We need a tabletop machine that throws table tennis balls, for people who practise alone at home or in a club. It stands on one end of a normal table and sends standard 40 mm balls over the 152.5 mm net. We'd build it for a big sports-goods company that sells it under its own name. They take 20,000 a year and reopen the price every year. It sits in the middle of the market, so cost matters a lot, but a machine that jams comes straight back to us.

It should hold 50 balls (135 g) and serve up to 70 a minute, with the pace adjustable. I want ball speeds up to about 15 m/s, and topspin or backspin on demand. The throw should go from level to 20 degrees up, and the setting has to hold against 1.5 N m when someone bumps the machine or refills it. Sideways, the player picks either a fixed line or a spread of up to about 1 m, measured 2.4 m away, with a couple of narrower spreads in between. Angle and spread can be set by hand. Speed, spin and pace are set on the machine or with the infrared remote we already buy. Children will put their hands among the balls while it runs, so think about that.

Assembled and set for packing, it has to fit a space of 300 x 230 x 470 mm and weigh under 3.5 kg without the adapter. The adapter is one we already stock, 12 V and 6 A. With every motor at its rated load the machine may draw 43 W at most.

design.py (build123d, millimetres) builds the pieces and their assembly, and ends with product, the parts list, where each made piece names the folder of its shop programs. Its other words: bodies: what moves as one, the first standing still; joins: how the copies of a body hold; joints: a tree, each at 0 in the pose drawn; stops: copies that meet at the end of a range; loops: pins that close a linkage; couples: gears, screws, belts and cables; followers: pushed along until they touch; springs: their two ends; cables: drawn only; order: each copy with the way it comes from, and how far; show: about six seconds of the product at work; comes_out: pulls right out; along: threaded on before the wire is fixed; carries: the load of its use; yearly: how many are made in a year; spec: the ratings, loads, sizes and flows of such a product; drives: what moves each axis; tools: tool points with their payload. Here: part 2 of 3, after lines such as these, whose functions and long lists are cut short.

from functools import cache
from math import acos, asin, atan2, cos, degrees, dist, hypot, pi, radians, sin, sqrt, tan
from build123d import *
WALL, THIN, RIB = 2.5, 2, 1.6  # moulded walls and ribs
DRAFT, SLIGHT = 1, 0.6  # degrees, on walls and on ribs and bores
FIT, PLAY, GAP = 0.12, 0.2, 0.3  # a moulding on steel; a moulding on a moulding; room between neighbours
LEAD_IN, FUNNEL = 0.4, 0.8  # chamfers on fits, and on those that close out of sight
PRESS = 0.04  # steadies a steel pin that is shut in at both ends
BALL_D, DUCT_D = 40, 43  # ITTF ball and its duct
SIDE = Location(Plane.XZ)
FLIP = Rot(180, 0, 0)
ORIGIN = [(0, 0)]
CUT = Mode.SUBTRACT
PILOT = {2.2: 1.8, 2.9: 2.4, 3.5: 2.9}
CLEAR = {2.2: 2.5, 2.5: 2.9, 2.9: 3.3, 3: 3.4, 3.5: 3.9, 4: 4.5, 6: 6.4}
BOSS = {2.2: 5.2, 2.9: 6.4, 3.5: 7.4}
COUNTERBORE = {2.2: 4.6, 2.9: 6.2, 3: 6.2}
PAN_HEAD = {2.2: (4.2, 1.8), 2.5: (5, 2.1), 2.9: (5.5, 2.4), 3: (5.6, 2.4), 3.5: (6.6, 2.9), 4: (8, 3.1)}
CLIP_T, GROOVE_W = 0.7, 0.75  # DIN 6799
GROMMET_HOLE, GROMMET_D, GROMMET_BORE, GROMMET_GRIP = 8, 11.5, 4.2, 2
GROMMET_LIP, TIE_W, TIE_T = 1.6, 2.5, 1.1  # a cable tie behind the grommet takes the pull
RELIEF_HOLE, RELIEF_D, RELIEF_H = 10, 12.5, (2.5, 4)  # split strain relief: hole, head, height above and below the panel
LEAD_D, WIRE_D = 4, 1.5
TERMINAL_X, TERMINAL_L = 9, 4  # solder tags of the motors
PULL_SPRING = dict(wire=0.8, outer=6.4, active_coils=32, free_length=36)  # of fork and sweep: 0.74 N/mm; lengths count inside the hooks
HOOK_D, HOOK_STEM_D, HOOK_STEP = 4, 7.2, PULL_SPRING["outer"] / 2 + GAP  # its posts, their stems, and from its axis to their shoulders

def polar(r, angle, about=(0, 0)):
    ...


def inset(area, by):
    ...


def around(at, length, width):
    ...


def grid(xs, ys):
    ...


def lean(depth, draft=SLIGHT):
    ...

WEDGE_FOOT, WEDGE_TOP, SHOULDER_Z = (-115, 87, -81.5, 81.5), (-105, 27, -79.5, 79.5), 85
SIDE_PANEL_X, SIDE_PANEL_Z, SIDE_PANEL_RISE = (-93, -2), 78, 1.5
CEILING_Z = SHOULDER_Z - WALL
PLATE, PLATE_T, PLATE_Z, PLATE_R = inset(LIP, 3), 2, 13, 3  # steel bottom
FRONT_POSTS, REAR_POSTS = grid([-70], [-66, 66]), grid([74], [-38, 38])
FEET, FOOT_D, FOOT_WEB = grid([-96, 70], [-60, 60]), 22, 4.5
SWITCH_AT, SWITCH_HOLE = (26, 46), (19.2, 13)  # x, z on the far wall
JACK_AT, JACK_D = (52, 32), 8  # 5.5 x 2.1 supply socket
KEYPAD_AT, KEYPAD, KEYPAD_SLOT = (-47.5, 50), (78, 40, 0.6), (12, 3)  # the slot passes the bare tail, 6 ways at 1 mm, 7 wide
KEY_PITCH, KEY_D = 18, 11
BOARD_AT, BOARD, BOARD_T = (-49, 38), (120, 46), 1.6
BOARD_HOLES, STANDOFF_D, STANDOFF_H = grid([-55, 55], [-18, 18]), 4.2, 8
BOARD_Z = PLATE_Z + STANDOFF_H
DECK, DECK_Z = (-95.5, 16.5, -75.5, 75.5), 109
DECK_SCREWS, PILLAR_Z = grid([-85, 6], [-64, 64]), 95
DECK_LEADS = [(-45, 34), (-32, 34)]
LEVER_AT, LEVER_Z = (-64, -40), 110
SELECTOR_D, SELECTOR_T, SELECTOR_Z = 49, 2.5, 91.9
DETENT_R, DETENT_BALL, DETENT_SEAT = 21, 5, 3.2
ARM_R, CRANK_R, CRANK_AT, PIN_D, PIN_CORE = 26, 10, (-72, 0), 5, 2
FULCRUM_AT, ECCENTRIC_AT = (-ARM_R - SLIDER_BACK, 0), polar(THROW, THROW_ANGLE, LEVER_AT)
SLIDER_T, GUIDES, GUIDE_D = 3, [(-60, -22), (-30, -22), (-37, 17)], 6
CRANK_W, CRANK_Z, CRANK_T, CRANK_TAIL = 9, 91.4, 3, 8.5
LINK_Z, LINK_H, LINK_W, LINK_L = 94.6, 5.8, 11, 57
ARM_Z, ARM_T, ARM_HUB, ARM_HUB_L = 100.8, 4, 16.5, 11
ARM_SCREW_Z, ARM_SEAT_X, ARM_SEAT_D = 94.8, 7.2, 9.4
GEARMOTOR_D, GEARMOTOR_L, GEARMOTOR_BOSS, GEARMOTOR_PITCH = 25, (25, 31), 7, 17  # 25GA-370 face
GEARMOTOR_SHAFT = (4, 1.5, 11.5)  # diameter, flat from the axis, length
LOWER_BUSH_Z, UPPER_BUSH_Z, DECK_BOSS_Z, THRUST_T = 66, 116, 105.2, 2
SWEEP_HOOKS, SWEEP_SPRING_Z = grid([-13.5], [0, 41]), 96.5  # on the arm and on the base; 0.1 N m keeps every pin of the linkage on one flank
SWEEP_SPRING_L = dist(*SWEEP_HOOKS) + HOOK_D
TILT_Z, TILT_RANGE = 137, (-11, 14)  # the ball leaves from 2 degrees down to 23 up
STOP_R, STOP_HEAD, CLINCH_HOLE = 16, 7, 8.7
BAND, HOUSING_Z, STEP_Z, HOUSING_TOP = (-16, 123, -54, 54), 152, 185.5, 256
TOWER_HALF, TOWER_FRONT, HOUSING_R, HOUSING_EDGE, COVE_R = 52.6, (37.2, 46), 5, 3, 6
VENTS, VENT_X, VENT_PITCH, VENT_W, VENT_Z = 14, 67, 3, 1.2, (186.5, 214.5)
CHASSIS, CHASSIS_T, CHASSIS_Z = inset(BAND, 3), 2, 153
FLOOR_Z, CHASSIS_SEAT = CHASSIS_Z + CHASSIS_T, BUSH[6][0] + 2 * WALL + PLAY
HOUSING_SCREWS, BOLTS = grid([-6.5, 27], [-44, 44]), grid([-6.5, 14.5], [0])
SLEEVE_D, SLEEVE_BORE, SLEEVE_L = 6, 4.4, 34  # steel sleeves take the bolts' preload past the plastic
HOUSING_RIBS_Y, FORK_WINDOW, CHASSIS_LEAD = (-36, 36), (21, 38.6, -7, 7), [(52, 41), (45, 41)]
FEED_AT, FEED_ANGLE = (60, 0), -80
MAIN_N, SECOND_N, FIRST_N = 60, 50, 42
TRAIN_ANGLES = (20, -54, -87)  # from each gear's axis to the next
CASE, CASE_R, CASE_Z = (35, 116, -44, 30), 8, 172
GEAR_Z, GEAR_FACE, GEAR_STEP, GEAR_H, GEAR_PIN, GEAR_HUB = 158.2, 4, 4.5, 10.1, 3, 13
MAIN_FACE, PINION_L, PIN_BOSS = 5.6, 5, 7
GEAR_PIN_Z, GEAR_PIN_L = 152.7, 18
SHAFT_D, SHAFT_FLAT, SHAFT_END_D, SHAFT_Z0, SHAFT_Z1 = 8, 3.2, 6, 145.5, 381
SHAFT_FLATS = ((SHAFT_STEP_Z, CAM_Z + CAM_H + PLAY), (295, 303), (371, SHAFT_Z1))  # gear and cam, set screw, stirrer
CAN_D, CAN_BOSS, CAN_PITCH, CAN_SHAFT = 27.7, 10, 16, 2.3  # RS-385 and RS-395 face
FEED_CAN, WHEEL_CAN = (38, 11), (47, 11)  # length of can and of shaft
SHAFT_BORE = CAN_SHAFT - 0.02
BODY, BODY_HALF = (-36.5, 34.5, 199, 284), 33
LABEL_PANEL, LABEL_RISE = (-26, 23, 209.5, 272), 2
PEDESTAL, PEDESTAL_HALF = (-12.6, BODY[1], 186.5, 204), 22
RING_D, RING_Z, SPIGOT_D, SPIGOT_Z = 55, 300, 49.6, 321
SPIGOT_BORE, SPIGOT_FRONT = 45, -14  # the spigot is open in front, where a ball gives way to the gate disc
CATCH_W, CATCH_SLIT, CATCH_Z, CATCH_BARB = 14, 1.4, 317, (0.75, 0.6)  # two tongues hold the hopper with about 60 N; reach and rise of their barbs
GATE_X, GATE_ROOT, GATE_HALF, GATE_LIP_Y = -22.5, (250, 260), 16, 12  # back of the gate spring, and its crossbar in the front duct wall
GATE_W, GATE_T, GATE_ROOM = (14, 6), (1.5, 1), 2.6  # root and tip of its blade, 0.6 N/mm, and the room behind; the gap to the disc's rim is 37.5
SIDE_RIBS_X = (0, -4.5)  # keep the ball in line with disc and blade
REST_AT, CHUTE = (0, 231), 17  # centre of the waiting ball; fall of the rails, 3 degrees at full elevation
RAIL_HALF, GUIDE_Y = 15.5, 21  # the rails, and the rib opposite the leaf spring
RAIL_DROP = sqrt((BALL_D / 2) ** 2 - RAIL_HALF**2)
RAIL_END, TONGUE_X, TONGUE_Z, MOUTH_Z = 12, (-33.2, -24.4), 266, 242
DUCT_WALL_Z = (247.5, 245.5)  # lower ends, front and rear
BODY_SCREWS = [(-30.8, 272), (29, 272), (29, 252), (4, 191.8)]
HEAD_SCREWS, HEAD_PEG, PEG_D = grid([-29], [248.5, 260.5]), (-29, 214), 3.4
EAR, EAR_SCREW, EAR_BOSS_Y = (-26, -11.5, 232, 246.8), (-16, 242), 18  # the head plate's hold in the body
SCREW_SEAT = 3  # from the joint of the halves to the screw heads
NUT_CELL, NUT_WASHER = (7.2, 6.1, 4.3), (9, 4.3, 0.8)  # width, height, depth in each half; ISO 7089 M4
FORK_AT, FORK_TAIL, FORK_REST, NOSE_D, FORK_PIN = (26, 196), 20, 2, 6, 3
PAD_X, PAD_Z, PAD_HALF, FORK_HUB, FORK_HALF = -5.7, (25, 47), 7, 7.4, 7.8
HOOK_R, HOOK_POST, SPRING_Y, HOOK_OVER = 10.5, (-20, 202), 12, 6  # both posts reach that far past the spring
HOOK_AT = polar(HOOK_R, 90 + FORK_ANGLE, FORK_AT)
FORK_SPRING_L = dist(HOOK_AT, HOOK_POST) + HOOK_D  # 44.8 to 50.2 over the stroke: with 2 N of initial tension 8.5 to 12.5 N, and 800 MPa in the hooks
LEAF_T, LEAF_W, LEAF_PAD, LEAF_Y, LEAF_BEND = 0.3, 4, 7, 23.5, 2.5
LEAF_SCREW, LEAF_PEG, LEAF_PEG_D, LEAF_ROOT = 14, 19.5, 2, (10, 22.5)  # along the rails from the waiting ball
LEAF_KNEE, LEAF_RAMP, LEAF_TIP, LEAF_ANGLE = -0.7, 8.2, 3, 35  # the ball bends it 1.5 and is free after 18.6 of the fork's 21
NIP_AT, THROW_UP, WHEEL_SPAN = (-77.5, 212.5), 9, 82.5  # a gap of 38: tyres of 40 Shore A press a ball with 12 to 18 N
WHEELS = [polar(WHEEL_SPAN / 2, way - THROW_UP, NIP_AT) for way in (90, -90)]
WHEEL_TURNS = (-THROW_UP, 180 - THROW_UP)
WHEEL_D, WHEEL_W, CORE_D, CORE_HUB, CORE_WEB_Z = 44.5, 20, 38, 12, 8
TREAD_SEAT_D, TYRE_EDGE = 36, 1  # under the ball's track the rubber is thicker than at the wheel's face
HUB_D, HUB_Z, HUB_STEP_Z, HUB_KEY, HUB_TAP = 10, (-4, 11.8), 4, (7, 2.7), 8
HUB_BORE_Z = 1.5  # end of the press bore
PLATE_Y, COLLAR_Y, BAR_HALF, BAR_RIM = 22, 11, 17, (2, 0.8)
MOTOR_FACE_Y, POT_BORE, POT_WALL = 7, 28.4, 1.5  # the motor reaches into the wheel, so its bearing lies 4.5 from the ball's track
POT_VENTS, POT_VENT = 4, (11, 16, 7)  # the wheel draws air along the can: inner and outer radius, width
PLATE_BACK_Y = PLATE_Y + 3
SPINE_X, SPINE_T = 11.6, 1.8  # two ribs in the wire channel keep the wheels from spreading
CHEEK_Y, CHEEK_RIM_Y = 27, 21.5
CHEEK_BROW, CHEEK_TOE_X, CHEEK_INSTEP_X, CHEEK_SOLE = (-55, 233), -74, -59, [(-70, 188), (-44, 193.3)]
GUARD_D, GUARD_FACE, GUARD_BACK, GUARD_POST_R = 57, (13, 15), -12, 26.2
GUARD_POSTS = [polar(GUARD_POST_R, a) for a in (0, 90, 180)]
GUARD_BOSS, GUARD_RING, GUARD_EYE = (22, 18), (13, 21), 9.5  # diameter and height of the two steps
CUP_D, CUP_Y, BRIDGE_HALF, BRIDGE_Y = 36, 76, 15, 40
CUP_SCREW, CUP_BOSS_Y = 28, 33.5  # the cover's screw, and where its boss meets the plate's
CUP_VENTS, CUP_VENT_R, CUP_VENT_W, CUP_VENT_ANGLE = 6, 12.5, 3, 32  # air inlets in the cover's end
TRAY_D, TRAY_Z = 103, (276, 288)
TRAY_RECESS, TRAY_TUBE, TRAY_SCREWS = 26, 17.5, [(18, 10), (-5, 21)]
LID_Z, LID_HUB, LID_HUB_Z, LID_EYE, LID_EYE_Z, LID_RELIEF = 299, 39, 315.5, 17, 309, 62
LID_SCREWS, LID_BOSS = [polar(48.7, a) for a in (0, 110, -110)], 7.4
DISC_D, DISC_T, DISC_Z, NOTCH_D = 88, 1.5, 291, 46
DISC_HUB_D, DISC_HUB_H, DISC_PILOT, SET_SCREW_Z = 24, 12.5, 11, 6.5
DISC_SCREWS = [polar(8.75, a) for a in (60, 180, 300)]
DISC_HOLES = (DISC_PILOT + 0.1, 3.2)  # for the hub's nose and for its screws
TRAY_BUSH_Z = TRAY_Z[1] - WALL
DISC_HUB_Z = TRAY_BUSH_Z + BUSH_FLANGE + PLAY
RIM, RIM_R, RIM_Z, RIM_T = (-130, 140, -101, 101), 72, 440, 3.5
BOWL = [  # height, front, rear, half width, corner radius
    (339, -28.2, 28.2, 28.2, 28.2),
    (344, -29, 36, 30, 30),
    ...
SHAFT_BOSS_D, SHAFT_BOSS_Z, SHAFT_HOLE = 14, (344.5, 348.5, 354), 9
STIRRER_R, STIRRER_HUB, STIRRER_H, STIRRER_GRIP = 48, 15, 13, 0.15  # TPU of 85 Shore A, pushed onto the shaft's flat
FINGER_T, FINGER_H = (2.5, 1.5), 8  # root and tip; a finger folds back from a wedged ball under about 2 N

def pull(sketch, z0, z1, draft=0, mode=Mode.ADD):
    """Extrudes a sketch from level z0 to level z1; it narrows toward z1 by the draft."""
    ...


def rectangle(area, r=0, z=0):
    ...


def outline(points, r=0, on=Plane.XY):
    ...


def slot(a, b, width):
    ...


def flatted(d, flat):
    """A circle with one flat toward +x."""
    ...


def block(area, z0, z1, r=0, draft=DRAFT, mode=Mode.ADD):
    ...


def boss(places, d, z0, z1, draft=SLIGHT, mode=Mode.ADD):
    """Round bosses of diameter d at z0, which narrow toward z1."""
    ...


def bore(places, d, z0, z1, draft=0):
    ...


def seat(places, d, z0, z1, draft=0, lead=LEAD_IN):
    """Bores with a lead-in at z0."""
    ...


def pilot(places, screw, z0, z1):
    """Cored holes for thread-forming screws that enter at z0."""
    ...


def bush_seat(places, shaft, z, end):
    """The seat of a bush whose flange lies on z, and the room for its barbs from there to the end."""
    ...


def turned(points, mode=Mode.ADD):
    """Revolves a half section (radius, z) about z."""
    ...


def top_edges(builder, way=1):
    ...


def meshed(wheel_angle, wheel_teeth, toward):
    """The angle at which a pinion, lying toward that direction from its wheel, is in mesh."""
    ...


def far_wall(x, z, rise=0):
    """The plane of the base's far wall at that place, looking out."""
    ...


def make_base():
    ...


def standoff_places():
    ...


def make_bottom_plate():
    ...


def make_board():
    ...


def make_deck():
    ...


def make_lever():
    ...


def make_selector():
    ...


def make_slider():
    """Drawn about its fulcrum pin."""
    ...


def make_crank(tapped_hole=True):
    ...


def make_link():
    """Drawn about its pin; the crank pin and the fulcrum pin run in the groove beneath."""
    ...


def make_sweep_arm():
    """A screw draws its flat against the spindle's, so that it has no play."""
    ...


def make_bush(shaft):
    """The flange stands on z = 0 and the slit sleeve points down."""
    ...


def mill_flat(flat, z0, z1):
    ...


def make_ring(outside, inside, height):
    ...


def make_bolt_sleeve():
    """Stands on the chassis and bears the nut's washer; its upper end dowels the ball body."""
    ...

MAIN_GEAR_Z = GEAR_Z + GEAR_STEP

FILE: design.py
def vent_slots():
    inner = TOWER_HALF - WALL - lean(VENT_Z[1] - HOUSING_Z, DRAFT) - GAP
    with BuildPart() as slots, Locations(*[(VENT_X + k * VENT_PITCH, -inner, sum(VENT_Z) / 2) for k in range(VENTS)]):
        Box(VENT_W, 3 * WALL, VENT_Z[1] - VENT_Z[0], align=(Align.CENTER, Align.MAX, Align.CENTER))
    return slots.part


def housing_form(by):
    """The housing's skin, drawn in by that much: a low band with a tower on its rear part."""
    top, ledge, rear = HOUSING_TOP - by, STEP_Z - by - GAP, BAND[1] - 0.4
    r, edge = HOUSING_R - by, max(HOUSING_EDGE - by, 1)
    with BuildPart() as form:
        with BuildSketch(Plane.XZ) as side:
            Polygon((0, HOUSING_Z), (rear + 1, HOUSING_Z), (rear + 1, top), (TOWER_FRONT[1] + by, top), (TOWER_FRONT[0] + by, ledge), (0, ledge), align=None)
            fillet(side.vertices().sort_by_distance((TOWER_FRONT[0], ledge))[0], COVE_R + by)
        extrude(amount=BAND[3], both=True)
        block(inset((BAND[0], rear, -TOWER_HALF, TOWER_HALF), by), HOUSING_Z, top + 1, mode=Mode.INTERSECT)
        fillet([e for e in form.edges().filter_by_position(Axis.Z, STEP_Z - 5, top - 1) if abs(e.center().Y) > 1], r)
        fillet(top_edges(form), edge)
        with BuildPart() as band:
            block(inset(BAND, by), HOUSING_Z, STEP_Z - by, r=r)
            fillet(top_edges(band), edge * 2 / 3)
    return form.part


def tray_places():
    return [(FEED_AT[0] + x, FEED_AT[1] + y) for x, y in TRAY_SCREWS]


def make_housing():
    under, roof = STEP_Z - WALL, HOUSING_TOP - WALL
    with BuildPart() as housing:
        add(housing_form(0))
        for side in (-1, 1):  # rails under the ball body, and cheeks that locate it
            y = side * (PEDESTAL_HALF - 3)
            block((PEDESTAL[0] + 2, PEDESTAL[1] - 4, y - 1, y + 1), STEP_Z, PEDESTAL[2] + lean(abs(y) - 1))
            y = side * (PEDESTAL_HALF + PLAY + THIN / 2)
            block((PEDESTAL[0] - 0.5, TOWER_FRONT[0] + 2.3, y - THIN / 2, y + THIN / 2), STEP_Z - 1, BODY[2] - GAP)
        with BuildPart(mode=CUT):  # the room inside, less its bosses and ribs
            add(housing_form(WALL))
            bore(HOUSING_SCREWS, BOSS[3.5], FLOOR_Z, under, -SLIGHT)
            bore(BOLTS, SLEEVE_D + 2 * RIB, FLOOR_Z, under, -SLIGHT)
            bore(tray_places(), BOSS[2.9], roof, roof - 7, SLIGHT)
            for y in HOUSING_RIBS_Y:
                block((CASE[1] - 0.5, BAND[1], y - 1.6, y + 1.6), roof, FLOOR_Z, draft=SLIGHT, mode=CUT)
        boss(BOLTS, SLEEVE_D + 2 * THIN, STEP_Z, PEDESTAL[2])
        bore(BOLTS, SLEEVE_D + FIT, FLOOR_Z, PEDESTAL[2], -SLIGHT)
        pilot(HOUSING_SCREWS, 3.5, FLOOR_Z, under)
        pilot(tray_places(), 2.9, HOUSING_TOP, roof - 7)
        bore([FEED_AT], TRAY_TUBE - 2 + PLAY, roof, HOUSING_TOP)
        block(FORK_WINDOW, under - 1, PEDESTAL[2] + 10, r=1.5, draft=0, mode=CUT)
        add(vent_slots(), mode=CUT)
    return housing.part


# ================================================================ ball body
def on_chute(along, up=0):
    """A place measured from the waiting ball's centre, rearward along the rails and up from them."""
    return polar(up, CHUTE + 90, polar(along, CHUTE, REST_AT))


def rail_at(x, below=0):
    return x, REST_AT[1] + (x - REST_AT[0]) * tan(radians(CHUTE)) - RAIL_DROP / cos(radians(CHUTE)) - below


def rail(x0, x1, below=0):
    return outline([rail_at(x0, below + THIN), rail_at(x1, below + THIN), rail_at(x1, below), rail_at(x0, below)])


def body_mouth(side):
    """What is left open for the head and the ball, at the front of a half."""
    with BuildPart() as mouth:
        block((BODY[0] - 2, TONGUE_X[1] + 0.5, BODY[2] - 2, MOUTH_Z + 0.5), 0, side * (CHEEK_Y + GAP), draft=SLIGHT)
        block((TONGUE_X[1] - 2, PEDESTAL[0] - 0.1, BODY[2] - 2, BODY[2] + 4), 0, side * RAIL_HALF, draft=SLIGHT)
        block((TONGUE_X[1] - 2, PEDESTAL[0] + 4, BODY[2], BODY[2] + 4), 0, side * RAIL_HALF, draft=SLIGHT)
    return mouth.part


def fork_gap(side):
    with BuildPart() as gap:
        block((FORK_WINDOW[0], BODY[1] + 2, PEDESTAL[2] - 2, PEDESTAL[2] + 7), 0, side * 3, draft=0)
    return gap.part


def gate_slot(side):
    """Where the gate disc reaches through the ring into the duct."""
    with BuildPart() as gap:
        block((FEED_AT[0] - DISC_D / 2 + 1, RING_D / 2 + 1, DISC_Z - 0.8, DISC_Z + DISC_T + 1.3), 0, side * RING_D / 2, draft=SLIGHT)
    return gap.part


def gate_seat(side):
    """The slot for the gate spring's crossbar, and the room in which its blade bends."""
    with BuildPart() as room:
        block(inset((GATE_X, GATE_X + GATE_T[0], *GATE_ROOT), -PLAY), 0, side * (GATE_HALF + PLAY / 2), draft=SLIGHT)
        block((GATE_X - GATE_ROOM, GATE_X + 3 * GATE_T[0], GATE_ROOT[1], BODY[3] - WALL + GAP), 0, side * GATE_LIP_Y, draft=SLIGHT)
    return room.part


def body_half(side):
    """What both halves share; side is 1 for the near half and -1 for the far one."""
    inner, root, duct = side * (BODY_HALF - WALL), side * (BODY_HALF - GAP), DUCT_D / 2
    foot_inner, nut_z = side * (PEDESTAL_HALF - WALL), PEDESTAL[2] + WALL
    ring, spigot, throat = RING_D / 2, SPIGOT_D / 2, SPIGOT_BORE / 2
    with BuildPart() as half:
        block(BODY, 0, side * BODY_HALF, r=2, draft=SLIGHT)
        fillet(top_edges(half, side), 1.2)
        block(PEDESTAL, 0, side * PEDESTAL_HALF, r=2, draft=SLIGHT)
        block(LABEL_PANEL, side * BODY_HALF, side * (BODY_HALF + LABEL_RISE), r=1.5, draft=15)
        block(inset(BODY, WALL), 0, inner, draft=SLIGHT, mode=CUT)
        block(inset(PEDESTAL, WALL)[:3] + (PEDESTAL[3],), 0, foot_inner, draft=SLIGHT, mode=CUT)
        block(inset(LABEL_PANEL, WALL), inner, inner + side * LABEL_RISE, draft=15, mode=CUT)
        # ring and spigot for the hopper
        upright = Axis((0, 0, 0), (0, -side, 0))
        revolve(outline([(0, BODY[3] - 1), (ring, BODY[3] - 1), (ring, RING_Z), (spigot, RING_Z), (spigot - lean(SPIGOT_Z - RING_Z), SPIGOT_Z - 1),
                         (spigot - 0.8, SPIGOT_Z), (0, SPIGOT_Z)]), upright, 180)
        with BuildPart():  # barb of the tongue that holds the hopper
            stem, (reach, rise) = spigot - lean(CATCH_Z - RING_Z), CATCH_BARB
            revolve(outline([(0, CATCH_Z), (stem, CATCH_Z), (stem + reach, CATCH_Z + rise), (stem + reach, CATCH_Z + 2 * rise), (spigot - 0.8, SPIGOT_Z), (0, SPIGOT_Z)]), upright, 180)
            block((-CATCH_W / 2, CATCH_W / 2, RING_Z, SPIGOT_Z + 1), 0, side * ring, draft=0, mode=Mode.INTERSECT)
        revolve(outline([(0, BODY[3] - 4), (duct + 0.6, BODY[3] - 4), (duct + 0.6, BODY[3] - 0.5), (ring - RIB, BODY[3] + 2), (ring - RIB, RING_Z - 4),
                         (throat, RING_Z - 1.5), (throat, SPIGOT_Z - 4), (spigot - 1.8, SPIGOT_Z), (0, SPIGOT_Z)]), upright, 180, mode=CUT)
        with BuildPart(mode=CUT):  # the open front
            revolve(rectangle((0, ring - RIB, BODY[3] - 4, SPIGOT_Z + 1)), upright, 180)
            block((-ring, SPIGOT_FRONT, BODY[3] - 5, SPIGOT_Z + 2), 0, side * ring, draft=SLIGHT, mode=Mode.INTERSECT)
        for x in (-CATCH_W / 2 - CATCH_SLIT, CATCH_W / 2):
            block((x, x + CATCH_SLIT, RING_Z, SPIGOT_Z + 1), 0, side * ring, draft=0, mode=CUT)
        # duct walls, side ribs and rail
        block((TONGUE_X[1] + PLAY, -duct, DUCT_WALL_Z[0], BODY[3] - WALL + GAP), root, 0, draft=SLIGHT)
        block((duct, duct + 2.4, DUCT_WALL_Z[1], BODY[3] - 1), root, 0, draft=SLIGHT)
        block((-duct - 1, THIN - duct, GATE_ROOT[0] - THIN, GATE_ROOT[1]), root, side * GATE_LIP_Y, draft=SLIGHT)
        block((-0.9, 0.9, REST_AT[1] + 6, BODY[3] - 1), root, side * duct, draft=SLIGHT)
        for x in SIDE_RIBS_X:
            block((x - RIB / 2, x + RIB / 2, BODY[3] - WALL, RING_Z - 1), side * (ring - 1), side * GUIDE_Y, draft=SLIGHT)
        pull(rail(TONGUE_X[1] + 0.5, RAIL_END), root, side * RAIL_HALF, SLIGHT)
        # cells for the two nuts, and the seat of the fork's pin
        (width, height, depth), washer = NUT_CELL, (NUT_WASHER[0] + PLAY) / 2
        for x, _ in BOLTS:
            block((x - washer - 1.3, x + washer + 1.3, nut_z - 1, nut_z + height + THIN), foot_inner, 0, draft=SLIGHT)
            block((x - washer, x + washer, nut_z, nut_z + NUT_WASHER[2] + PLAY), 0, side * washer, draft=0, mode=CUT)
            block((x - width / 2, x + width / 2, nut_z, nut_z + height), 0, side * depth, draft=0, mode=CUT)
            for core in (-1, 1):
                block(around((x + core * (width / 4 + 0.4), nut_z + height / 2), width / 2 - 0.8, height), side * depth, foot_inner, draft=SLIGHT, mode=CUT)
            with Locations((x, nut_z + 1)):
                Cylinder(CLEAR[4] / 2, 16, rotation=(90, 0, 0), mode=CUT)
            with Locations((x, PEDESTAL[2])):
                Cylinder((SLEEVE_D + PLAY) / 2, 2 * WALL, rotation=(90, 0, 0), mode=CUT)
        boss([FORK_AT], FORK_PIN + 2 * THIN, foot_inner + side, side * (FORK_HALF + GAP))
        seat([FORK_AT], FORK_PIN + (0.1 if side > 0 else -PRESS), side * (FORK_HALF + GAP), side * 15.1)
        bore([FORK_AT], FORK_PIN - 0.6, side * 15.1, foot_inner, 2)
        add([body_mouth(side), fork_gap(side), gate_slot(side)], mode=CUT)
    return half.part


def screw_pads(side, width):
    """Pads for the body's screws, each grown onto the outer wall beside it; the wider ones of the far half reach the duct wall too."""
    *upper, low = BODY_SCREWS
    for x, z in upper:
        inward = abs(x) - width / 2 if side > 0 else DUCT_D / 2 + 1
        xs = (BODY[0] + 1, -inward) if x < 0 else (inward, BODY[1] - 1)
        block((*xs, z - width / 2, z + width / 2), side * (BODY_HALF - 1), 0, r=1.5, draft=SLIGHT)
    x0, x1, _, z1 = around(low, width + (2 if side < 0 else 0), width)
    block((x0, x1, PEDESTAL[2] + 1, z1), side * (PEDESTAL_HALF - 1), 0, r=1.5, draft=SLIGHT)


def make_near_body():
    root = BODY_HALF - GAP
    with BuildPart() as half:
        add(body_half(1))
        screw_pads(1, BOSS[2.9] - 0.4)
        pilot(BODY_SCREWS[:3], 2.9, 0, BODY_HALF - 8)
        pilot(BODY_SCREWS[3:], 2.9, 0, PEDESTAL_HALF - WALL)
        boss([HEAD_PEG], PEG_D + 2, root, CHEEK_Y)
        boss([HEAD_PEG], PEG_D, CHEEK_Y, CHEEK_Y - WALL, 3)
        boss([on_chute(LEAF_SCREW)], BOSS[2.2], root, LEAF_Y)
        pull(slot(on_chute(LEAF_SCREW), on_chute(LEAF_PEG), 3), root, LEAF_Y, SLIGHT)
        boss([on_chute(LEAF_PEG)], LEAF_PEG_D - 0.1, LEAF_Y, LEAF_Y - 1.5, 3)
        bore([on_chute(LEAF_SCREW)], PILOT[2.2], LEAF_Y, root - 1, SLIGHT)
        add(gate_seat(1), mode=CUT)
    return half.part


def make_far_body():
    root, outside = GAP - BODY_HALF, -BODY_HALF - LABEL_RISE
    with BuildPart() as half:
        add(body_half(-1))
        screw_pads(-1, COUNTERBORE[2.9] + 2 * RIB + 0.6)
        for _, z in HEAD_SCREWS:
            block((BODY[0] + 1, -DUCT_D / 2 - 1, z - 4.6, z + 4.6), root, -PLATE_BACK_Y, draft=SLIGHT)
        boss([EAR_SCREW], COUNTERBORE[2.9] + 2 * RIB, root, -PLATE_BACK_Y)
        bore(BODY_SCREWS, CLEAR[2.9], 0, -SCREW_SEAT, -DRAFT)
        bore(HEAD_SCREWS + [EAR_SCREW], CLEAR[2.9], -PLATE_BACK_Y, outside)
        bore(BODY_SCREWS, COUNTERBORE[2.9], -SCREW_SEAT, outside, -SLIGHT)
        bore(HEAD_SCREWS + [EAR_SCREW], COUNTERBORE[2.9], -PLATE_BACK_Y - WALL, outside, -SLIGHT)
        boss([HEAD_PEG], PEG_D + 1, root, -PLATE_BACK_Y)
        boss([HEAD_PEG], PEG_D, -PLATE_BACK_Y, -PLATE_Y, 3)
        step = -SPRING_Y - HOOK_STEP
        boss([HOOK_POST], HOOK_D + 1.2, root, step)
        boss([HOOK_POST], HOOK_D, step, HOOK_OVER - SPRING_Y)
        pull(slot(on_chute(TONGUE_X[1] + 1), on_chute(6), 1.8), root, -GUIDE_Y, SLIGHT)  # guides the ball opposite the leaf spring
        add(gate_seat(-1), mode=CUT)
    return half.part


def make_fork():
    """Drawn about its pin, drawn back; the cam swings the nose forward against the spring."""
    nose, step = polar(FORK_TAIL, FORK_REST - 90), HOOK_STEP - SPRING_Y
    blade = outline([(nose[0] - 2.4, nose[1]), (nose[0] + 2.4, nose[1]), (3.2, 0), (3.5, HOOK_R), (PAD_X + 3, PAD_Z[1] - 1),
                     (PAD_X + 1, PAD_Z[1] - 1), (PAD_X + 1, PAD_Z[0]), (-3.2, 0)])
    with BuildPart() as fork:
        for side in (1, -1):
            pull(blade, 0, side * 1.8, DRAFT)
            block((PAD_X, PAD_X + 2.2, *PAD_Z), 0, side * PAD_HALF, r=0.8)
            boss(ORIGIN, FORK_HUB, 0, side * FORK_HALF)
            boss([nose], NOSE_D, 0, side * (FORK_WINDOW[3] - 1))
        boss([(0, HOOK_R)], HOOK_STEM_D, 0, step)
        boss([(0, HOOK_R)], HOOK_D, step, -SPRING_Y - HOOK_OVER)
        bore([(0, HOOK_R)], HOOK_STEM_D - 2 * RIB, FORK_HALF, step + WALL, SLIGHT)
        bore(ORIGIN, FORK_PIN + PLAY, -FORK_HALF, FORK_HALF)
        bore([nose], 2.2, -FORK_HALF, FORK_HALF)
    return fork.part


def make_retaining_spring():
    """Drawn about the waiting ball's place along the rails, with its root on z = 0."""
    inner, outer = LEAF_BEND, LEAF_BEND + LEAF_T
    with BuildPart() as leaf:
        with BuildSketch(Plane.XZ):
            with BuildLine():
                root = Line((LEAF_ROOT[1], LEAF_T / 2), (LEAF_KNEE, LEAF_T / 2))
                knee = JernArc(root @ 1, root % 1, (inner + outer) / 2, -LEAF_ANGLE)
                ramp = Line(knee @ 1, knee @ 1 + (knee % 1) * LEAF_RAMP)
                crest = JernArc(ramp @ 1, ramp % 1, (inner + outer) / 2, 2 * LEAF_ANGLE)
                Line(crest @ 1, crest @ 1 + (crest % 1) * LEAF_TIP)
            trace(line_width=LEAF_T)
        extrude(amount=LEAF_W / 2, both=True)
        block((*LEAF_ROOT, -LEAF_PAD / 2, LEAF_PAD / 2), 0, LEAF_T, r=1, draft=0)
        bore([(LEAF_SCREW, 0)], CLEAR[2.2], 0, LEAF_T)
        bore([(LEAF_PEG, 0)], LEAF_PEG_D, 0, LEAF_T)
    return leaf.part


def make_gate_spring():
    """Drawn on its back, at its height in the machine. It bears the waiting balls with the disc's rim, and gives way to one that the notch closes on."""
    (low, high), (root, tip), top = GATE_ROOT, GATE_T, DISC_Z + DISC_T
    with BuildPart() as spring:
        with BuildSketch(Plane.YZ) as side:
            Polygon((low, 0), (top, 0), (top, tip), (high, root), (low, root), align=None)
            fillet(side.vertices().sort_by_distance((top, tip))[0], tip / 2)
        extrude(amount=GATE_W[0] / 2, both=True)
        pull(outline([(-GATE_W[0] / 2, high), (GATE_W[0] / 2, high), (GATE_W[1] / 2, top), (-GATE_W[1] / 2, top)]), 0, root, mode=Mode.INTERSECT)
        block((-GATE_HALF, GATE_HALF, low, high), 0, root, r=1, draft=0)
    return spring.part


GATE_SEAT = Location(Plane((GATE_X, 0, 0), x_dir=(0, 1, 0), z_dir=(1, 0, 0)))


def make_coil(spring, length):
    return make_ring(spring["outer"], spring["outer"] - 2 * spring["wire"], length)


# ================================================================ head
def wheel_frames():
    """Each wheel's axis, turned so that +y points away from the ball."""
    return [Pos(*at) * Rot(0, 0, turn) for at, turn in zip(WHEELS, WHEEL_TURNS)]


def on_wheels(places):
    return [tuple((frame * Pos(*at)).position)[:2] for frame in wheel_frames() for at in places]


def tongue():
    """The part of both grey cheeks that lies in the body, from its foot round to the mouth."""
    return [(BODY[0], BODY[2] + GAP), (TONGUE_X[1], BODY[2] + GAP), (TONGUE_X[1], TONGUE_Z), (TONGUE_X[0], TONGUE_Z), (TONGUE_X[0], MOUTH_Z), (BODY[0], MOUTH_Z)]


def make_head_plate():
    face, back, floor = -PLATE_Y, -PLATE_BACK_Y, WALL - MOTOR_FACE_Y
    upper_front, lower_front = (polar(BAR_HALF, 180 - THROW_UP, at) for at in WHEELS)
    cup_screws = on_wheels([(0, -CUP_SCREW)])
    with BuildPart() as plate:
        with BuildSketch() as plan:
            add(outline([upper_front, lower_front, WHEELS[1], CHEEK_SOLE[1], *tongue(), WHEELS[0]]))
            add(rectangle(EAR))
            with Locations(*WHEELS):
                Circle(WHEEL_D / 2)
            for frame in wheel_frames():
                for post in GUARD_POSTS:
                    add(frame * slot((0, 0), post, 6))
        pull(plan.sketch, back, face, DRAFT)
        with BuildPart():  # collars behind the wheels
            boss(WHEELS, WHEEL_D - 0.4, face, -COLLAR_Y)
            bore(WHEELS, WHEEL_D - 2 * THIN, -COLLAR_Y, face, SLIGHT)
        pull(wheel_frames()[0] * rectangle((-BAR_HALF + 0.1, BAR_RIM[0] - BAR_HALF, 14 - WHEEL_SPAN, -14)), face, face + BAR_RIM[1], DRAFT)
        boss(WHEELS, POT_BORE + 2 * POT_WALL, face, floor)
        boss(WHEELS, CUP_D - 2 * THIN - PLAY, back, back - 2, 3)  # locates the cover
        for x in (-SPINE_X, SPINE_X):
            pull(wheel_frames()[0] * rectangle(around((x, -WHEEL_SPAN / 2), SPINE_T, WHEEL_SPAN - 20)), back, GROMMET_GRIP + 0.5 - BRIDGE_Y, SLIGHT)
        pull(rail(CHEEK_TOE_X + 4, TONGUE_X[1], GAP), face, -RAIL_HALF, SLIGHT)  # a step down from the body's rails
        boss([EAR_SCREW], BOSS[2.9], face, -EAR_BOSS_Y)
        pilot([EAR_SCREW], 2.9, back, -EAR_BOSS_Y)
        boss(cup_screws, BOSS[2.9], back, -CUP_BOSS_Y)
        bore(WHEELS, POT_BORE, back - 2, -MOTOR_FACE_Y, SLIGHT)
        inner, outer, width = POT_VENT
        for frame in wheel_frames():  # airways along each can, from the motor cover into the wheel
            for k in range(POT_VENTS):
                pull(frame * Rot(0, 0, 360 * k / POT_VENTS) * rectangle((inner, outer, -width / 2, width / 2)), back - 2, floor, SLIGHT, CUT)
        bore(WHEELS, CAN_BOSS + PLAY, -MOTOR_FACE_Y, floor)
        bore(on_wheels(grid([-CAN_PITCH / 2, CAN_PITCH / 2], [0])), CLEAR[2.5], -MOTOR_FACE_Y, floor)
        bore(on_wheels(GUARD_POSTS), CLEAR[2.2], back, face)
        bore(HEAD_SCREWS, CLEAR[2.9], back, face)
        pilot(cup_screws, 2.9, -CUP_BOSS_Y, back)
        bore([HEAD_PEG], PEG_D + PLAY, back, face)
    return plate.part


def make_ball_guide():
    face = CHEEK_Y - WALL
    toe, instep = rail_at(CHEEK_TOE_X, GAP), rail_at(CHEEK_INSTEP_X, GAP)
    with BuildPart() as guide:
        pull(outline([*CHEEK_SOLE, *tongue(), CHEEK_BROW, instep, toe]), CHEEK_Y, face, DRAFT)
        behind = lambda at: (at[0] + THIN, at[1] - 1.3)
        pull(outline([(BODY[0], MOUTH_Z), CHEEK_BROW, instep, behind(instep), behind(CHEEK_BROW), (BODY[0], MOUTH_Z - THIN)]), CHEEK_Y, CHEEK_RIM_Y, DRAFT)
        pull(rail(CHEEK_TOE_X, TONGUE_X[1], GAP), CHEEK_Y, RAIL_HALF, DRAFT)
        boss(HEAD_SCREWS, BOSS[2.9], -PLATE_Y, face, -SLIGHT)
        pilot(HEAD_SCREWS, 2.9, -PLATE_Y, 12 - PLATE_Y)
        bore(HEAD_SCREWS, 4, CHEEK_Y, 14 - PLATE_Y, SLIGHT)
        bore([HEAD_PEG], PEG_D + PLAY, face, CHEEK_Y)
    return guide.part


def make_motor_cover():
    """Drawn on its rim, about the motor's axis, with half of the wire channel toward -y."""
    height, bridge, joint = CUP_Y - PLATE_BACK_Y, BRIDGE_Y - PLATE_BACK_Y, 0.05 - WHEEL_SPAN / 2
    screw, foot = [(0, -CUP_SCREW)], CUP_BOSS_Y - PLATE_BACK_Y
    with BuildPart() as cover:
        boss(ORIGIN, CUP_D, 0, height)
        fillet(top_edges(cover), 2.5)
        with BuildPart() as channel:
            block((-BRIDGE_HALF, BRIDGE_HALF, joint - 2, 0), 0, bridge)
            fillet(top_edges(channel), 2.5)
        split(bisect_by=Plane.XZ.offset(-joint), keep=Keep.BOTTOM)
        bore(ORIGIN, CUP_D - 2 * THIN, 0, height - THIN, SLIGHT)
        block((THIN - BRIDGE_HALF, BRIDGE_HALF - THIN, joint - 2, 0), 0, bridge - GROMMET_GRIP, mode=CUT)
        boss(screw, COUNTERBORE[2.9] + 2 * RIB, bridge - THIN, foot)
        bore(screw, COUNTERBORE[2.9], foot + THIN, bridge, -SLIGHT)
        bore(screw, CLEAR[2.9], foot, bridge)
        bore([(0, -WHEEL_SPAN / 2)], GROMMET_HOLE, bridge - THIN, bridge)
        with BuildSketch(Plane.XY.offset(height)):
            with BuildLine(mode=Mode.PRIVATE) as path:
                CenterArc((0, 0), CUP_VENT_R, -CUP_VENT_ANGLE / 2, CUP_VENT_ANGLE)
            with PolarLocations(0, CUP_VENTS):
                SlotArc(path.wire(), CUP_VENT_W)
        extrude(amount=-THIN, mode=CUT)
    return cover.part


def make_guard():
    """A half drum over +y, on three posts."""
    inner, outer = GUARD_FACE
    with BuildPart() as guard:
        boss(ORIGIN, GUARD_D, inner, GUARD_BACK)
        bore(ORIGIN, GUARD_D - 2 * THIN, GUARD_BACK, inner, SLIGHT)
        boss(ORIGIN, GUARD_D, inner, outer, 5)
        split(bisect_by=Plane.XZ, keep=Keep.BOTTOM)
        boss(GUARD_POSTS, BOSS[2.2] + 0.8, inner, -PLATE_Y)
        boss(GUARD_POSTS, BOSS[2.2] + 0.8, inner, outer, 5)
        boss(ORIGIN, GUARD_BOSS[0], inner, GUARD_BOSS[1], 3)
        boss(ORIGIN, GUARD_RING[0], GUARD_BOSS[1], GUARD_RING[1], 3)
        bore(ORIGIN, GUARD_BOSS[0] - 2 * THIN, inner, GUARD_BOSS[1] - THIN, 3)
        bore(ORIGIN, GUARD_EYE, inner, GUARD_RING[1], SLIGHT)
        bore(GUARD_POSTS, 3, outer, 12 - PLATE_Y, SLIGHT)
        pilot(GUARD_POSTS, 2.2, -PLATE_Y, 10 - PLATE_Y)
    return guard.part


def tread_seat():
    """The rim on which the tyre is bonded, with a flange at the wheel's face."""
    edge = WHEEL_W / 2
    return [(TREAD_SEAT_D / 2 - 0.1, -edge), (TREAD_SEAT_D / 2 + 0.1, CORE_WEB_Z), (CORE_D / 2, CORE_WEB_Z), (CORE_D / 2, edge)]

def make_wheel_core():
    edge, rim, top = WHEEL_W / 2, TREAD_SEAT_D / 2 - RIB, HUB_Z[1] + PLAY
    with BuildPart() as core:
        turned([(0, HUB_STEP_Z), (CORE_HUB / 2, HUB_STEP_Z), (CORE_HUB / 2 + 0.1, CORE_WEB_Z - WALL), (rim, CORE_WEB_Z - WALL), (rim + 0.2, -edge),
                *tread_seat(), (rim + 0.3, edge), (rim, CORE_WEB_Z), (CORE_HUB / 2 + 0.1, CORE_WEB_Z), (CORE_HUB / 2, top), (0, top)])
        pull(flatted(HUB_KEY[0] + PLAY, HUB_KEY[1] + PLAY / 2), HUB_STEP_Z, top, SLIGHT, CUT)
    return core.part


def make_tyre():
    with BuildPart() as tyre:
        turned([*tread_seat(), (WHEEL_D / 2, WHEEL_W / 2), (WHEEL_D / 2, -WHEEL_W / 2)])
        fillet(tyre.edges().filter_by(GeomType.CIRCLE).sort_by(SortBy.RADIUS)[-2:], TYRE_EDGE)
    return tyre.part


def make_wheel_hub():
    z0, z1 = HUB_Z
    r, key = HUB_D / 2, HUB_KEY[0] / 2
    with BuildPart() as hub:
        turned([(0, z0), (r - LEAD_IN, z0), (r, z0 + LEAD_IN), (r, HUB_STEP_Z), (key, HUB_STEP_Z), (key, z1 - LEAD_IN), (key - LEAD_IN, z1), (0, z1)])
        seat(ORIGIN, SHAFT_BORE, z0, z1)
        bore(ORIGIN, 2.5, HUB_BORE_Z, z1)
        bore(ORIGIN, 3, z1 - HUB_TAP, z1)  # M3
        mill_flat(HUB_KEY[1], HUB_STEP_Z, z1)
    return hub.part


# ================================================================ gate disc, covers and hopper
NECK = [(-FEED_AT[0], 0)]  # the neck's axis, seen from the feed shaft


def tray_relief():
    """Where the tray gives way to the ball body and its ring."""
    with BuildPart() as relief:
        boss(NECK, RING_D + 1, TRAY_Z[0], TRAY_Z[1], 0)
        block((-FEED_AT[0], BODY[1] + GAP - FEED_AT[0], -BODY_HALF - GAP, BODY_HALF + GAP), TRAY_Z[0], BODY[3] + GAP, draft=SLIGHT)
    return relief.part


def make_tray():
    low, top = TRAY_Z
    under = top - WALL
    with BuildPart() as tray:
        boss(ORIGIN, TRAY_D, low, top, DRAFT)
        with BuildPart(mode=CUT):  # the room inside, less the bosses for the lid's screws
            boss(ORIGIN, TRAY_D - 2 * WALL, low, under, DRAFT)
            bore(LID_SCREWS, BOSS[2.2], under, low + 2, SLIGHT)
        boss(ORIGIN, TRAY_RECESS + 2 * WALL, under, TRAY_BUSH_Z - WALL, DRAFT)
        boss(ORIGIN, TRAY_TUBE, HOUSING_TOP, under, -SLIGHT)
        boss(ORIGIN, TRAY_TUBE - 2, HOUSING_TOP, HOUSING_TOP - THIN, 3)
        boss(TRAY_SCREWS, COUNTERBORE[2.9] + 2 * THIN, HOUSING_TOP, under, -SLIGHT)
        bore(ORIGIN, TRAY_RECESS, top, TRAY_BUSH_Z, DRAFT)
        bush_seat(ORIGIN, 8, TRAY_BUSH_Z, HOUSING_TOP - THIN)
        bore(TRAY_SCREWS, COUNTERBORE[2.9], HOUSING_TOP + WALL, top, -SLIGHT)
        bore(TRAY_SCREWS, CLEAR[2.9], HOUSING_TOP, top)
        pilot(LID_SCREWS, 2.2, top, low + 3.5)
        add(tray_relief(), mode=CUT)
    return tray.part


def disc_gap():
    """The opening in the round cover through which the disc reaches the neck."""
    with BuildPart() as gap:
        block((-TRAY_D / 2 - 2, -TRAY_D / 5, -24, 24), TRAY_Z[1], DISC_Z + DISC_T + 1, draft=DRAFT)
    return gap.part


def make_round_cover():
    low, under = TRAY_Z[1], LID_Z - THIN
    with BuildPart() as cover:
        boss(ORIGIN, TRAY_D, low, LID_Z, DRAFT)
        bore(NECK, LID_RELIEF, LID_Z, low, DRAFT)
        fillet(top_edges(cover), 1)
        with BuildPart() as hub:
            boss(ORIGIN, LID_HUB, LID_Z, LID_HUB_Z, DRAFT)
            fillet(top_edges(hub), 1.5)
        with BuildPart(mode=CUT):
            boss(ORIGIN, TRAY_D - 2 * THIN, low, under, DRAFT)
            bore(NECK, LID_RELIEF + 2 * THIN, under, low, DRAFT)
            boss(ORIGIN, LID_HUB - 2 * THIN, under, LID_HUB_Z - THIN, DRAFT)
        boss(ORIGIN, LID_EYE + 2 * THIN, LID_HUB_Z - THIN, LID_EYE_Z, DRAFT)
        boss(LID_SCREWS, LID_BOSS, low, LID_Z)
        bore(ORIGIN, LID_EYE, LID_HUB_Z, LID_EYE_Z, DRAFT)
        bore(LID_SCREWS, COUNTERBORE[2.2], low + WALL, LID_Z, -SLIGHT)
        bore(LID_SCREWS, CLEAR[2.2], low, LID_Z)
        add(disc_gap(), mode=CUT)
    return cover.part


def disc_outline():
    with BuildSketch() as s:
        Circle(DISC_D / 2)
        with Locations((FEED_AT[0], 0)):
            Circle(NOTCH_D / 2, mode=CUT)
        fillet([v for v in s.vertices() if abs(v.Y) > 1], 12)
    return s.sketch


def make_gate_disc():
    """The rim bears the column of balls while the fork works; the notch tops up the two in the body, and fork and leaf serve one a turn."""
    with BuildPart() as disc:
        pull(disc_outline(), 0, DISC_T)
        bore(ORIGIN, DISC_HOLES[0], 0, DISC_T)
        bore(DISC_SCREWS, DISC_HOLES[1], 0, DISC_T)
    return disc.part


DISC_PILOT_L = DISC_Z + DISC_T - DISC_HUB_Z
DISC_TAP, DISC_HUB_BORE = 6, SHAFT_D + 0.03  # reamed


def make_disc_hub():
    """Drawn on the face that bears on the disc."""
    r, nose, hole = DISC_HUB_D / 2, DISC_PILOT / 2, DISC_HUB_BORE / 2
    with BuildPart() as hub:
        turned([(hole, -DISC_PILOT_L), (nose - LEAD_IN, -DISC_PILOT_L), (nose, LEAD_IN - DISC_PILOT_L), (nose, 0), (r, 0),
                (r, DISC_HUB_H - LEAD_IN), (r - LEAD_IN, DISC_HUB_H), (hole + LEAD_IN, DISC_HUB_H), (hole, DISC_HUB_H - LEAD_IN)])
        bore(DISC_SCREWS, 2.5, 0, DISC_HUB_H)
        bore(DISC_SCREWS, 3, 0, DISC_TAP)  # M3
        with Locations(Plane.YZ.location * Pos(0, SET_SCREW_Z)):
            Cylinder(2, r, align=(Align.CENTER, Align.CENTER, Align.MIN), mode=CUT)  # M4
    return hub.part


def bowl_ring(z, front, rear, half, r, count=48):
    """Points at even steps round a rounded rectangle, from the middle of its rear side."""
    flank, length, arc = half - r, rear - front - 2 * r, pi * r / 2
    points = []
    for k in range(count // 2 + 1):
        s = (2 * flank + 2 * arc + length) * k / (count // 2)
        turn = (min(max(s - flank, 0), arc) + min(max(s - flank - arc - length, 0), arc)) / r
        x = rear - r - min(max(s - flank - arc, 0), length)
        y = min(s, flank) - max(s - flank - 2 * arc - length, 0)
        points.append(Vector(x + r * cos(turn), y + r * sin(turn), z))
    return points + [Vector(p.X, -p.Y, z) for p in points[-2:0:-1]]


@cache
def bowl(by):
    """The bowl's skin, drawn in square to itself by that much."""
    mix = lambda a, b: tuple(0.75 * u + 0.25 * v for u, v in zip(a, b))
    rows = [BOWL[0], *[row for a, b in zip(BOWL, BOWL[1:]) for row in (mix(a, b), mix(b, a))][1:], BOWL[-1]]
    rings = [bowl_ring(*row) for row in rows]
    sections = []
    for i, ring in enumerate(rings):
        below, above = rings[max(i - 1, 0)], rings[min(i + 1, len(rings) - 1)]
        end = (i == len(rings) - 1) - (i == 0)
        points = []
        for k, p in enumerate(ring):
            up = Vector(0, 0, 1) if end else above[k] - below[k]
            out = (ring[(k + 1) % len(ring)] - ring[k - 1]).cross(up).normalized()
            points.append(p - out * by * (1.5 if i == 0 else 1) + Vector(0, 0, end * by * 0.6))
        sections.append(Wire([Edge.make_spline(points, periodic=True, parameters=list(range(len(points) + 1)))]))
    return Solid.make_loft(sections)


def make_hopper():
    flare, socket = BOWL[0][0], SPIGOT_D / 2 + FIT
    throat, (reach, rise) = socket - lean(CATCH_Z - RING_Z), CATCH_BARB  # the spigot's barbs catch over this step
    low, middle, high = SHAFT_BOSS_Z
    with BuildPart() as hopper:
        block(RIM, RIM_Z - RIM_T, RIM_Z, r=RIM_R)
        fillet(top_edges(hopper), 1.5)
        add(bowl(0))
        turned([(0, RING_Z), (RING_D / 2, RING_Z), (RING_D / 2 + lean(flare - RING_Z), flare + 0.5), (0, flare + 0.5)])
        add(bowl(WALL), mode=CUT)
        turned([(0, RING_Z), (socket + LEAD_IN, RING_Z), (socket, RING_Z + LEAD_IN), (throat, CATCH_Z),
                (throat + reach, CATCH_Z + rise), (throat + reach + lean(flare + 8 - CATCH_Z), flare + 8), (0, flare + 8)], CUT)
        boss([FEED_AT], SHAFT_BOSS_D, middle, low, 3)
        boss([FEED_AT], SHAFT_BOSS_D, middle, high, 3)
        bore([FEED_AT], SHAFT_HOLE, low, high, SLIGHT)
    return hopper.part


def make_stirrer():
    """Drawn on the lower end of its hub; it pulls off by hand."""
    depth, (root, tip) = SHAFT_Z1 - SHAFT_FLATS[2][0] - GAP, FINGER_T
    with BuildPart() as stirrer:
        boss(ORIGIN, STIRRER_HUB, 0, STIRRER_H, DRAFT)
        for way in (1, -1):
            near, far = way * (STIRRER_HUB / 2 - 2), way * STIRRER_R
            pull(outline([(near, -root / 2), (far, -tip / 2), (far, tip / 2), (near, root / 2)], tip / 3), 0, FINGER_H, SLIGHT)
        pull(flatted(SHAFT_D - STIRRER_GRIP, SHAFT_FLAT - STIRRER_GRIP / 2), 0, depth, mode=CUT)
        pull(flatted(SHAFT_D + 2 * LEAD_IN, SHAFT_FLAT + LEAD_IN), 0, 2 * LEAD_IN, 40, CUT)
        bore(ORIGIN, THIN, depth, STIRRER_H)  # lets the air out
    return stirrer.part


# ================================================================ bought parts
@cache
def make_screw(d, length):
    """Pan head screw with a cross recess; the sizes in PILOT form their own thread."""
    head, height = PAN_HEAD[d]
    point, tip = (0.8 * d, 0.1 * d) if d in PILOT else (0.12 * d, 0.38 * d)
    with BuildPart() as screw:
        turned([(0, -length), (tip, -length), (d / 2, point - length), (d / 2, 0), (head / 2, 0), (head / 2, height / 2), (0.31 * head, height), (0, height)])
        with Locations(*[Pos(0, 0, height) * Rot(0, 0, a) for a in (0, 90)]):
            Box(head / 2, d / 5, height, mode=CUT)
    return screw.part


def hexagon(across):
    with BuildSketch() as s:
        RegularPolygon(across / 2, 6, major_radius=False)
    return s.sketch


def make_cap_screw(d, length, head, key):
    with BuildPart() as screw:
        boss(ORIGIN, d, -length, 0, 0)
        boss(ORIGIN, head, 0, d, 0)
        pull(hexagon(key), d, d / 2, mode=CUT)
    return screw.part


def make_set_screw(d, length):
    with BuildPart() as screw:
        boss(ORIGIN, d, -length, 0, 0)
        chamfer(top_edges(screw, -1), 0.45)
        pull(hexagon(d / 2), 0, -length / 3, mode=CUT)
    return screw.part


def make_bolt(d, length, across, height):
    with BuildPart() as bolt:
        boss(ORIGIN, d, -length, 0, 0)
        pull(hexagon(across), 0, height)
    return bolt.part


def make_nut(d, across, height):
    with BuildPart() as nut:
        pull(hexagon(across), 0, height)
        bore(ORIGIN, d, 0, height)
    return nut.part


def make_clinch_nut():
    with BuildPart() as nut:
        turned([(3, -0.9), (CLINCH_HOLE / 2, -0.9), (CLINCH_HOLE / 2, 0), (5.5, 0), (5.5, 4), (3, 4)])
    return nut.part


def make_clip(groove, outside):
    with BuildPart() as clip:
        add(make_ring(outside, groove, CLIP_T))
        block((0, outside, -0.43 * groove, 0.43 * groove), 0, CLIP_T, draft=0, mode=CUT)
    return clip.part


def make_dowel(d, length):
    with BuildPart() as pin:
        boss(ORIGIN, d, 0, length, 0)
        chamfer(pin.edges().filter_by(GeomType.CIRCLE), 0.3)
    return pin.part


def make_ball():
    with BuildPart() as ball:
        Sphere(DETENT_BALL / 2)
    return ball.part


def make_foot():
    with BuildPart() as foot:
        boss(ORIGIN, FOOT_D, PLATE_Z, 0, 6)
        fillet(top_edges(foot, -1), 1.5)
        bore(ORIGIN, 10, 0, PLATE_Z - FOOT_WEB)
        bore(ORIGIN, CLEAR[3], 0, PLATE_Z)
    return foot.part


def make_grommet():
    """Its groove lies from z = 0 down."""
    hole, waist, rim, lip = GROMMET_BORE / 2, GROMMET_HOLE / 2, GROMMET_D / 2, GROMMET_LIP
    with BuildPart() as grommet:
        turned([(hole, lip), (rim - 1.2, lip), (rim, 0.5), (rim, 0), (waist, 0), (waist, -GROMMET_GRIP), (rim - 0.8, -GROMMET_GRIP),
                (waist, -GROMMET_GRIP - lip), (hole, -GROMMET_GRIP - lip)])
    return grommet.part


def make_strain_relief():
    """Its two halves shut on the lead and snap into a panel that lies from z = 0 down."""
    (above, below), waist = RELIEF_H, RELIEF_HOLE / 2
    with BuildPart() as relief:
        turned([(LEAD_D / 2, above), (RELIEF_D / 2 - 1.5, above), (RELIEF_D / 2, 1), (RELIEF_D / 2, 0), (waist, 0), (waist, -GROMMET_GRIP), (waist + 0.5, -GROMMET_GRIP),
                (waist - 0.5, -GROMMET_GRIP - below), (LEAD_D / 2, -GROMMET_GRIP - below)])
    return relief.part


def make_tie():
    """A cable tie, drawn round its lead behind a grommet whose groove lies from z = 0 down."""
    top = -GROMMET_GRIP - GROMMET_LIP
    with BuildPart() as tie:
        boss(ORIGIN, LEAD_D + 2 * TIE_T, top, top - TIE_W, 0)
        block((LEAD_D / 2 + 0.3, LEAD_D / 2 + 4.3, -2, 2), top, top - 4.4, draft=0)
        bore(ORIGIN, LEAD_D, top, top - TIE_W)
    return tie.part


def make_switch():
    with BuildPart() as switch:
        block(around((0, 0), 19, 12.7), -11, 0, draft=0)
        block(around((0, 0), 21, 15), 0, 2, r=1, draft=0)
        extrude(outline([(-8, 2), (8, 2), (8, 5), (-8, 2.6)], on=Plane.XZ), 5, both=True)
        for x in (-3.5, 3.5):
            block(around((x, 0), 0.8, 4.8), -17, -11, draft=0)
    return switch.part


def make_jack():
    with BuildPart() as jack:
        turned([(0, -13), (3.25, -13), (3.25, -8), (JACK_D / 2, -8), (JACK_D / 2, 0), (5, 0), (5, 2), (2.85, 2), (2.85, -7), (1, -7), (1, 1), (0, 1)])
    return jack.part


def make_keypad():
    with BuildPart() as keypad:
        block(around((0, 0), *KEYPAD[:2]), 0, KEYPAD[2], r=3, draft=0)
        boss(grid([-1.5 * KEY_PITCH, -0.5 * KEY_PITCH, 0.5 * KEY_PITCH], [-KEY_PITCH / 2, KEY_PITCH / 2]) + [(1.5 * KEY_PITCH, 0)], KEY_D, KEYPAD[2], KEYPAD[2] + 0.4, 45)
    return keypad.part


def terminals(z):
    for x in (-TERMINAL_X, TERMINAL_X):
        block(around((x, 0), 0.5, 3), z, z - TERMINAL_L, draft=0)


def make_can(length):
    """A brushed can motor, with its face on z = 0."""
    with BuildPart() as can:
        boss(ORIGIN, CAN_D, -length, 0, 0)
        fillet(top_edges(can), 1)
        boss(ORIGIN, CAN_BOSS, -length - 3, WALL, 0)
        terminals(-length)
        bore(ORIGIN, CAN_SHAFT + 0.05, -length, WALL)
        bore(grid([-CAN_PITCH / 2, CAN_PITCH / 2], [0]), 2.5, 0, -4)  # M2.5
    return can.part


def make_rotor(length, shaft):
    with BuildPart() as rotor:
        boss(ORIGIN, CAN_SHAFT, 0.1 - length, shaft, 0)
        chamfer(top_edges(rotor), 0.2)
    return rotor.part


def make_gearmotor():
    box, can = GEARMOTOR_L
    with BuildPart() as motor:
        boss(ORIGIN, GEARMOTOR_D, -box, 0, 0)
        boss(ORIGIN, GEARMOTOR_D - 0.6, -box - can, -box, 0)
        boss(ORIGIN, GEARMOTOR_BOSS, 0, WALL, 0)
        terminals(-box - can)
        bore(ORIGIN, GEARMOTOR_SHAFT[0] + 0.05, -10, WALL)
        bore(grid([-GEARMOTOR_PITCH / 2, GEARMOTOR_PITCH / 2], [0]), 3, 0, -5)  # M3
    return motor.part


def make_gearmotor_shaft():
    d, flat, length = GEARMOTOR_SHAFT
    with BuildPart() as shaft:
        boss(ORIGIN, d, -9.9, length, 0)
        mill_flat(flat, WALL + 1, length)
    return shaft.part


# ================================================================ assembly
def upward(places, z):
    """Screws that are driven from below."""
    return [Pos(x, y, z) * FLIP for x, y in places]


def downward(places, z):
    return [Pos(x, y, z) for x, y in places]


SECOND_ANGLE = meshed(FEED_ANGLE, MAIN_N, TRAIN_ANGLES[0])
FIRST_ANGLE = meshed(SECOND_ANGLE, SECOND_N, TRAIN_ANGLES[1])
PINION_ANGLE = meshed(FIRST_ANGLE, FIRST_N, TRAIN_ANGLES[2])
PINION_Z = MAIN_GEAR_Z + (GEAR_FACE - PINION_L) / 2
STIRRER_Z = SHAFT_FLATS[2][0] + GAP
SPRING_ANGLE = degrees(atan2(HOOK_AT[1] - HOOK_POST[1], HOOK_AT[0] - HOOK_POST[0]))
SPRING_ENDS = [polar(along - HOOK_D / 2, SPRING_ANGLE, HOOK_POST) for along in (0, FORK_SPRING_L)]
SWEEP_ENDS = [(*polar(along - HOOK_D / 2, 90, SWEEP_HOOKS[0]), SWEEP_SPRING_Z) for along in (0, SWEEP_SPRING_L)]
NUT_Z = FLOOR_Z + SLEEVE_L

if __name__ == "__main__":
    feed = lambda z: Pos(*FEED_AT, z) * Rot(0, 0, FEED_ANGLE)
    pivot = lambda y: Pos(0, y, TILT_Z) * SIDE
    axles = [SIDE * frame for frame in wheel_frames()]
    bush_8, strain_relief, wide_washer = make_bush(8), make_strain_relief(), make_ring(9, 3.2, 0.8)
    from_rear = lambda x, z: Pos(x, 0, z) * Rot(0, 90, 0)
    channel = SIDE * Pos(*NIP_AT, -BRIDGE_Y) * FLIP
    foot, standoff, gear_pin = make_foot(), make_ring(STANDOFF_D, 3, STANDOFF_H), make_dowel(GEAR_PIN, GEAR_PIN_L)
    bolt_sleeve, body_washer, body_nut = make_bolt_sleeve(), make_ring(*NUT_WASHER), make_nut(4, 7, 5)
    wheel_motor, wheel_rotor, wheel_hub = make_can(WHEEL_CAN[0]), make_rotor(*WHEEL_CAN), make_wheel_hub()
    wheel_core, tyre, guard, motor_cover = make_wheel_core(), make_tyre(), make_guard(), make_motor_cover()
    guide_top, hub_top = SHOULDER_Z + SLIDER_T + GAP, HUB_Z[1] + PLAY
    leaf_seat = SIDE * Pos(*REST_AT, LEAF_Y) * Rot(0, 0, CHUTE) * FLIP

    assembly = Compound(children=[
        make_base(),  # Base-1
        Pos(0, 0, PLATE_Z) * make_bottom_plate(),  # Bottom plate-1
        *[at * make_screw(3.5, 13) for at in upward(FRONT_POSTS + REAR_POSTS, PLATE_Z)],  # Plate screw
        *[at * foot for at in downward(FEET, 0)],  # Foot
        *[at * make_screw(3, 8) for at in upward(FEET, PLATE_Z - FOOT_WEB)],  # Foot screw
        *[at * standoff for at in downward(standoff_places(), PLATE_Z)],  # Standoff
        Pos(*BOARD_AT, BOARD_Z) * make_board(),  # Board-1
        *[at * make_screw(3, 6) for at in downward(standoff_places(), BOARD_Z + BOARD_T)],  # Board screw
        far_wall(*SWITCH_AT).location * make_switch(),  # Power switch-1
        far_wall(*JACK_AT).location * make_jack(),  # Supply socket-1
        far_wall(*JACK_AT).location * Pos(0, 0, -WALL - 4) * make_nut(JACK_D, 13, 4),  # Socket nut-1
        far_wall(*KEYPAD_AT, SIDE_PANEL_RISE).location * make_keypad(),  # Keypad-1
        Pos(*CRANK_AT, CEILING_Z) * Rot(0, 0, 90) * make_gearmotor(),  # Sweep motor-1
        Pos(*CRANK_AT, CEILING_Z) * make_gearmotor_shaft(),  # Sweep motor shaft-1
        *[at * make_screw(3, 6) for at in downward([polar(GEARMOTOR_PITCH / 2, a, CRANK_AT) for a in (90, -90)], SHOULDER_Z)],  # Sweep motor screw
        Pos(*CRANK_AT, CRANK_Z) * make_crank(),  # Crank-1
        from_rear(CRANK_AT[0] + GEARMOTOR_SHAFT[1] + 6, CRANK_Z) * make_set_screw(3, 6),  # Crank screw-1
        Pos(*FULCRUM_AT, SHOULDER_Z) * make_slider(),  # Slider-1
        *[at * wide_washer for at in downward(GUIDES, guide_top)],  # Guide washer
        *[at * make_screw(2.9, 9.5) for at in downward(GUIDES, guide_top + 0.8)],  # Guide screw
        Pos(-ARM_R, 0, LINK_Z) * make_link(),  # Link-1
        Pos(0, 0, ARM_Z) * make_sweep_arm(),  # Sweep arm-1
        from_rear(ARM_SEAT_X, ARM_SCREW_Z) * wide_washer,  # Arm washer-1
        from_rear(ARM_SEAT_X + 0.8, ARM_SCREW_Z) * make_screw(3, 10),  # Arm screw-1
        Pos(*SWEEP_ENDS[0]) * Rot(-90, 0, 0) * make_coil(PULL_SPRING, SWEEP_SPRING_L),  # Sweep spring-1
        Pos(0, 0, LOWER_BUSH_Z) * FLIP * bush_8,  # Small bush-1
        Pos(0, 0, UPPER_BUSH_Z) * make_bush(10),  # Large bush-1
        make_deck(),  # Deck-1
        *[at * make_screw(2.9, 13) for at in upward(DECK_SCREWS, PILLAR_Z - WALL)],  # Deck screw
        *[at * strain_relief for at in downward(DECK_LEADS, DECK_Z) + upward(CHASSIS_LEAD[:1], CHASSIS_Z)],  # Strain relief
        channel * make_grommet(),  # Grommet-1
        channel * make_tie(),  # Cable tie-1
        Pos(*LEVER_AT, SELECTOR_Z) * make_selector(),  # Selector-1
        Pos(*LEVER_AT, LEVER_Z) * make_lever(),  # Lever-1
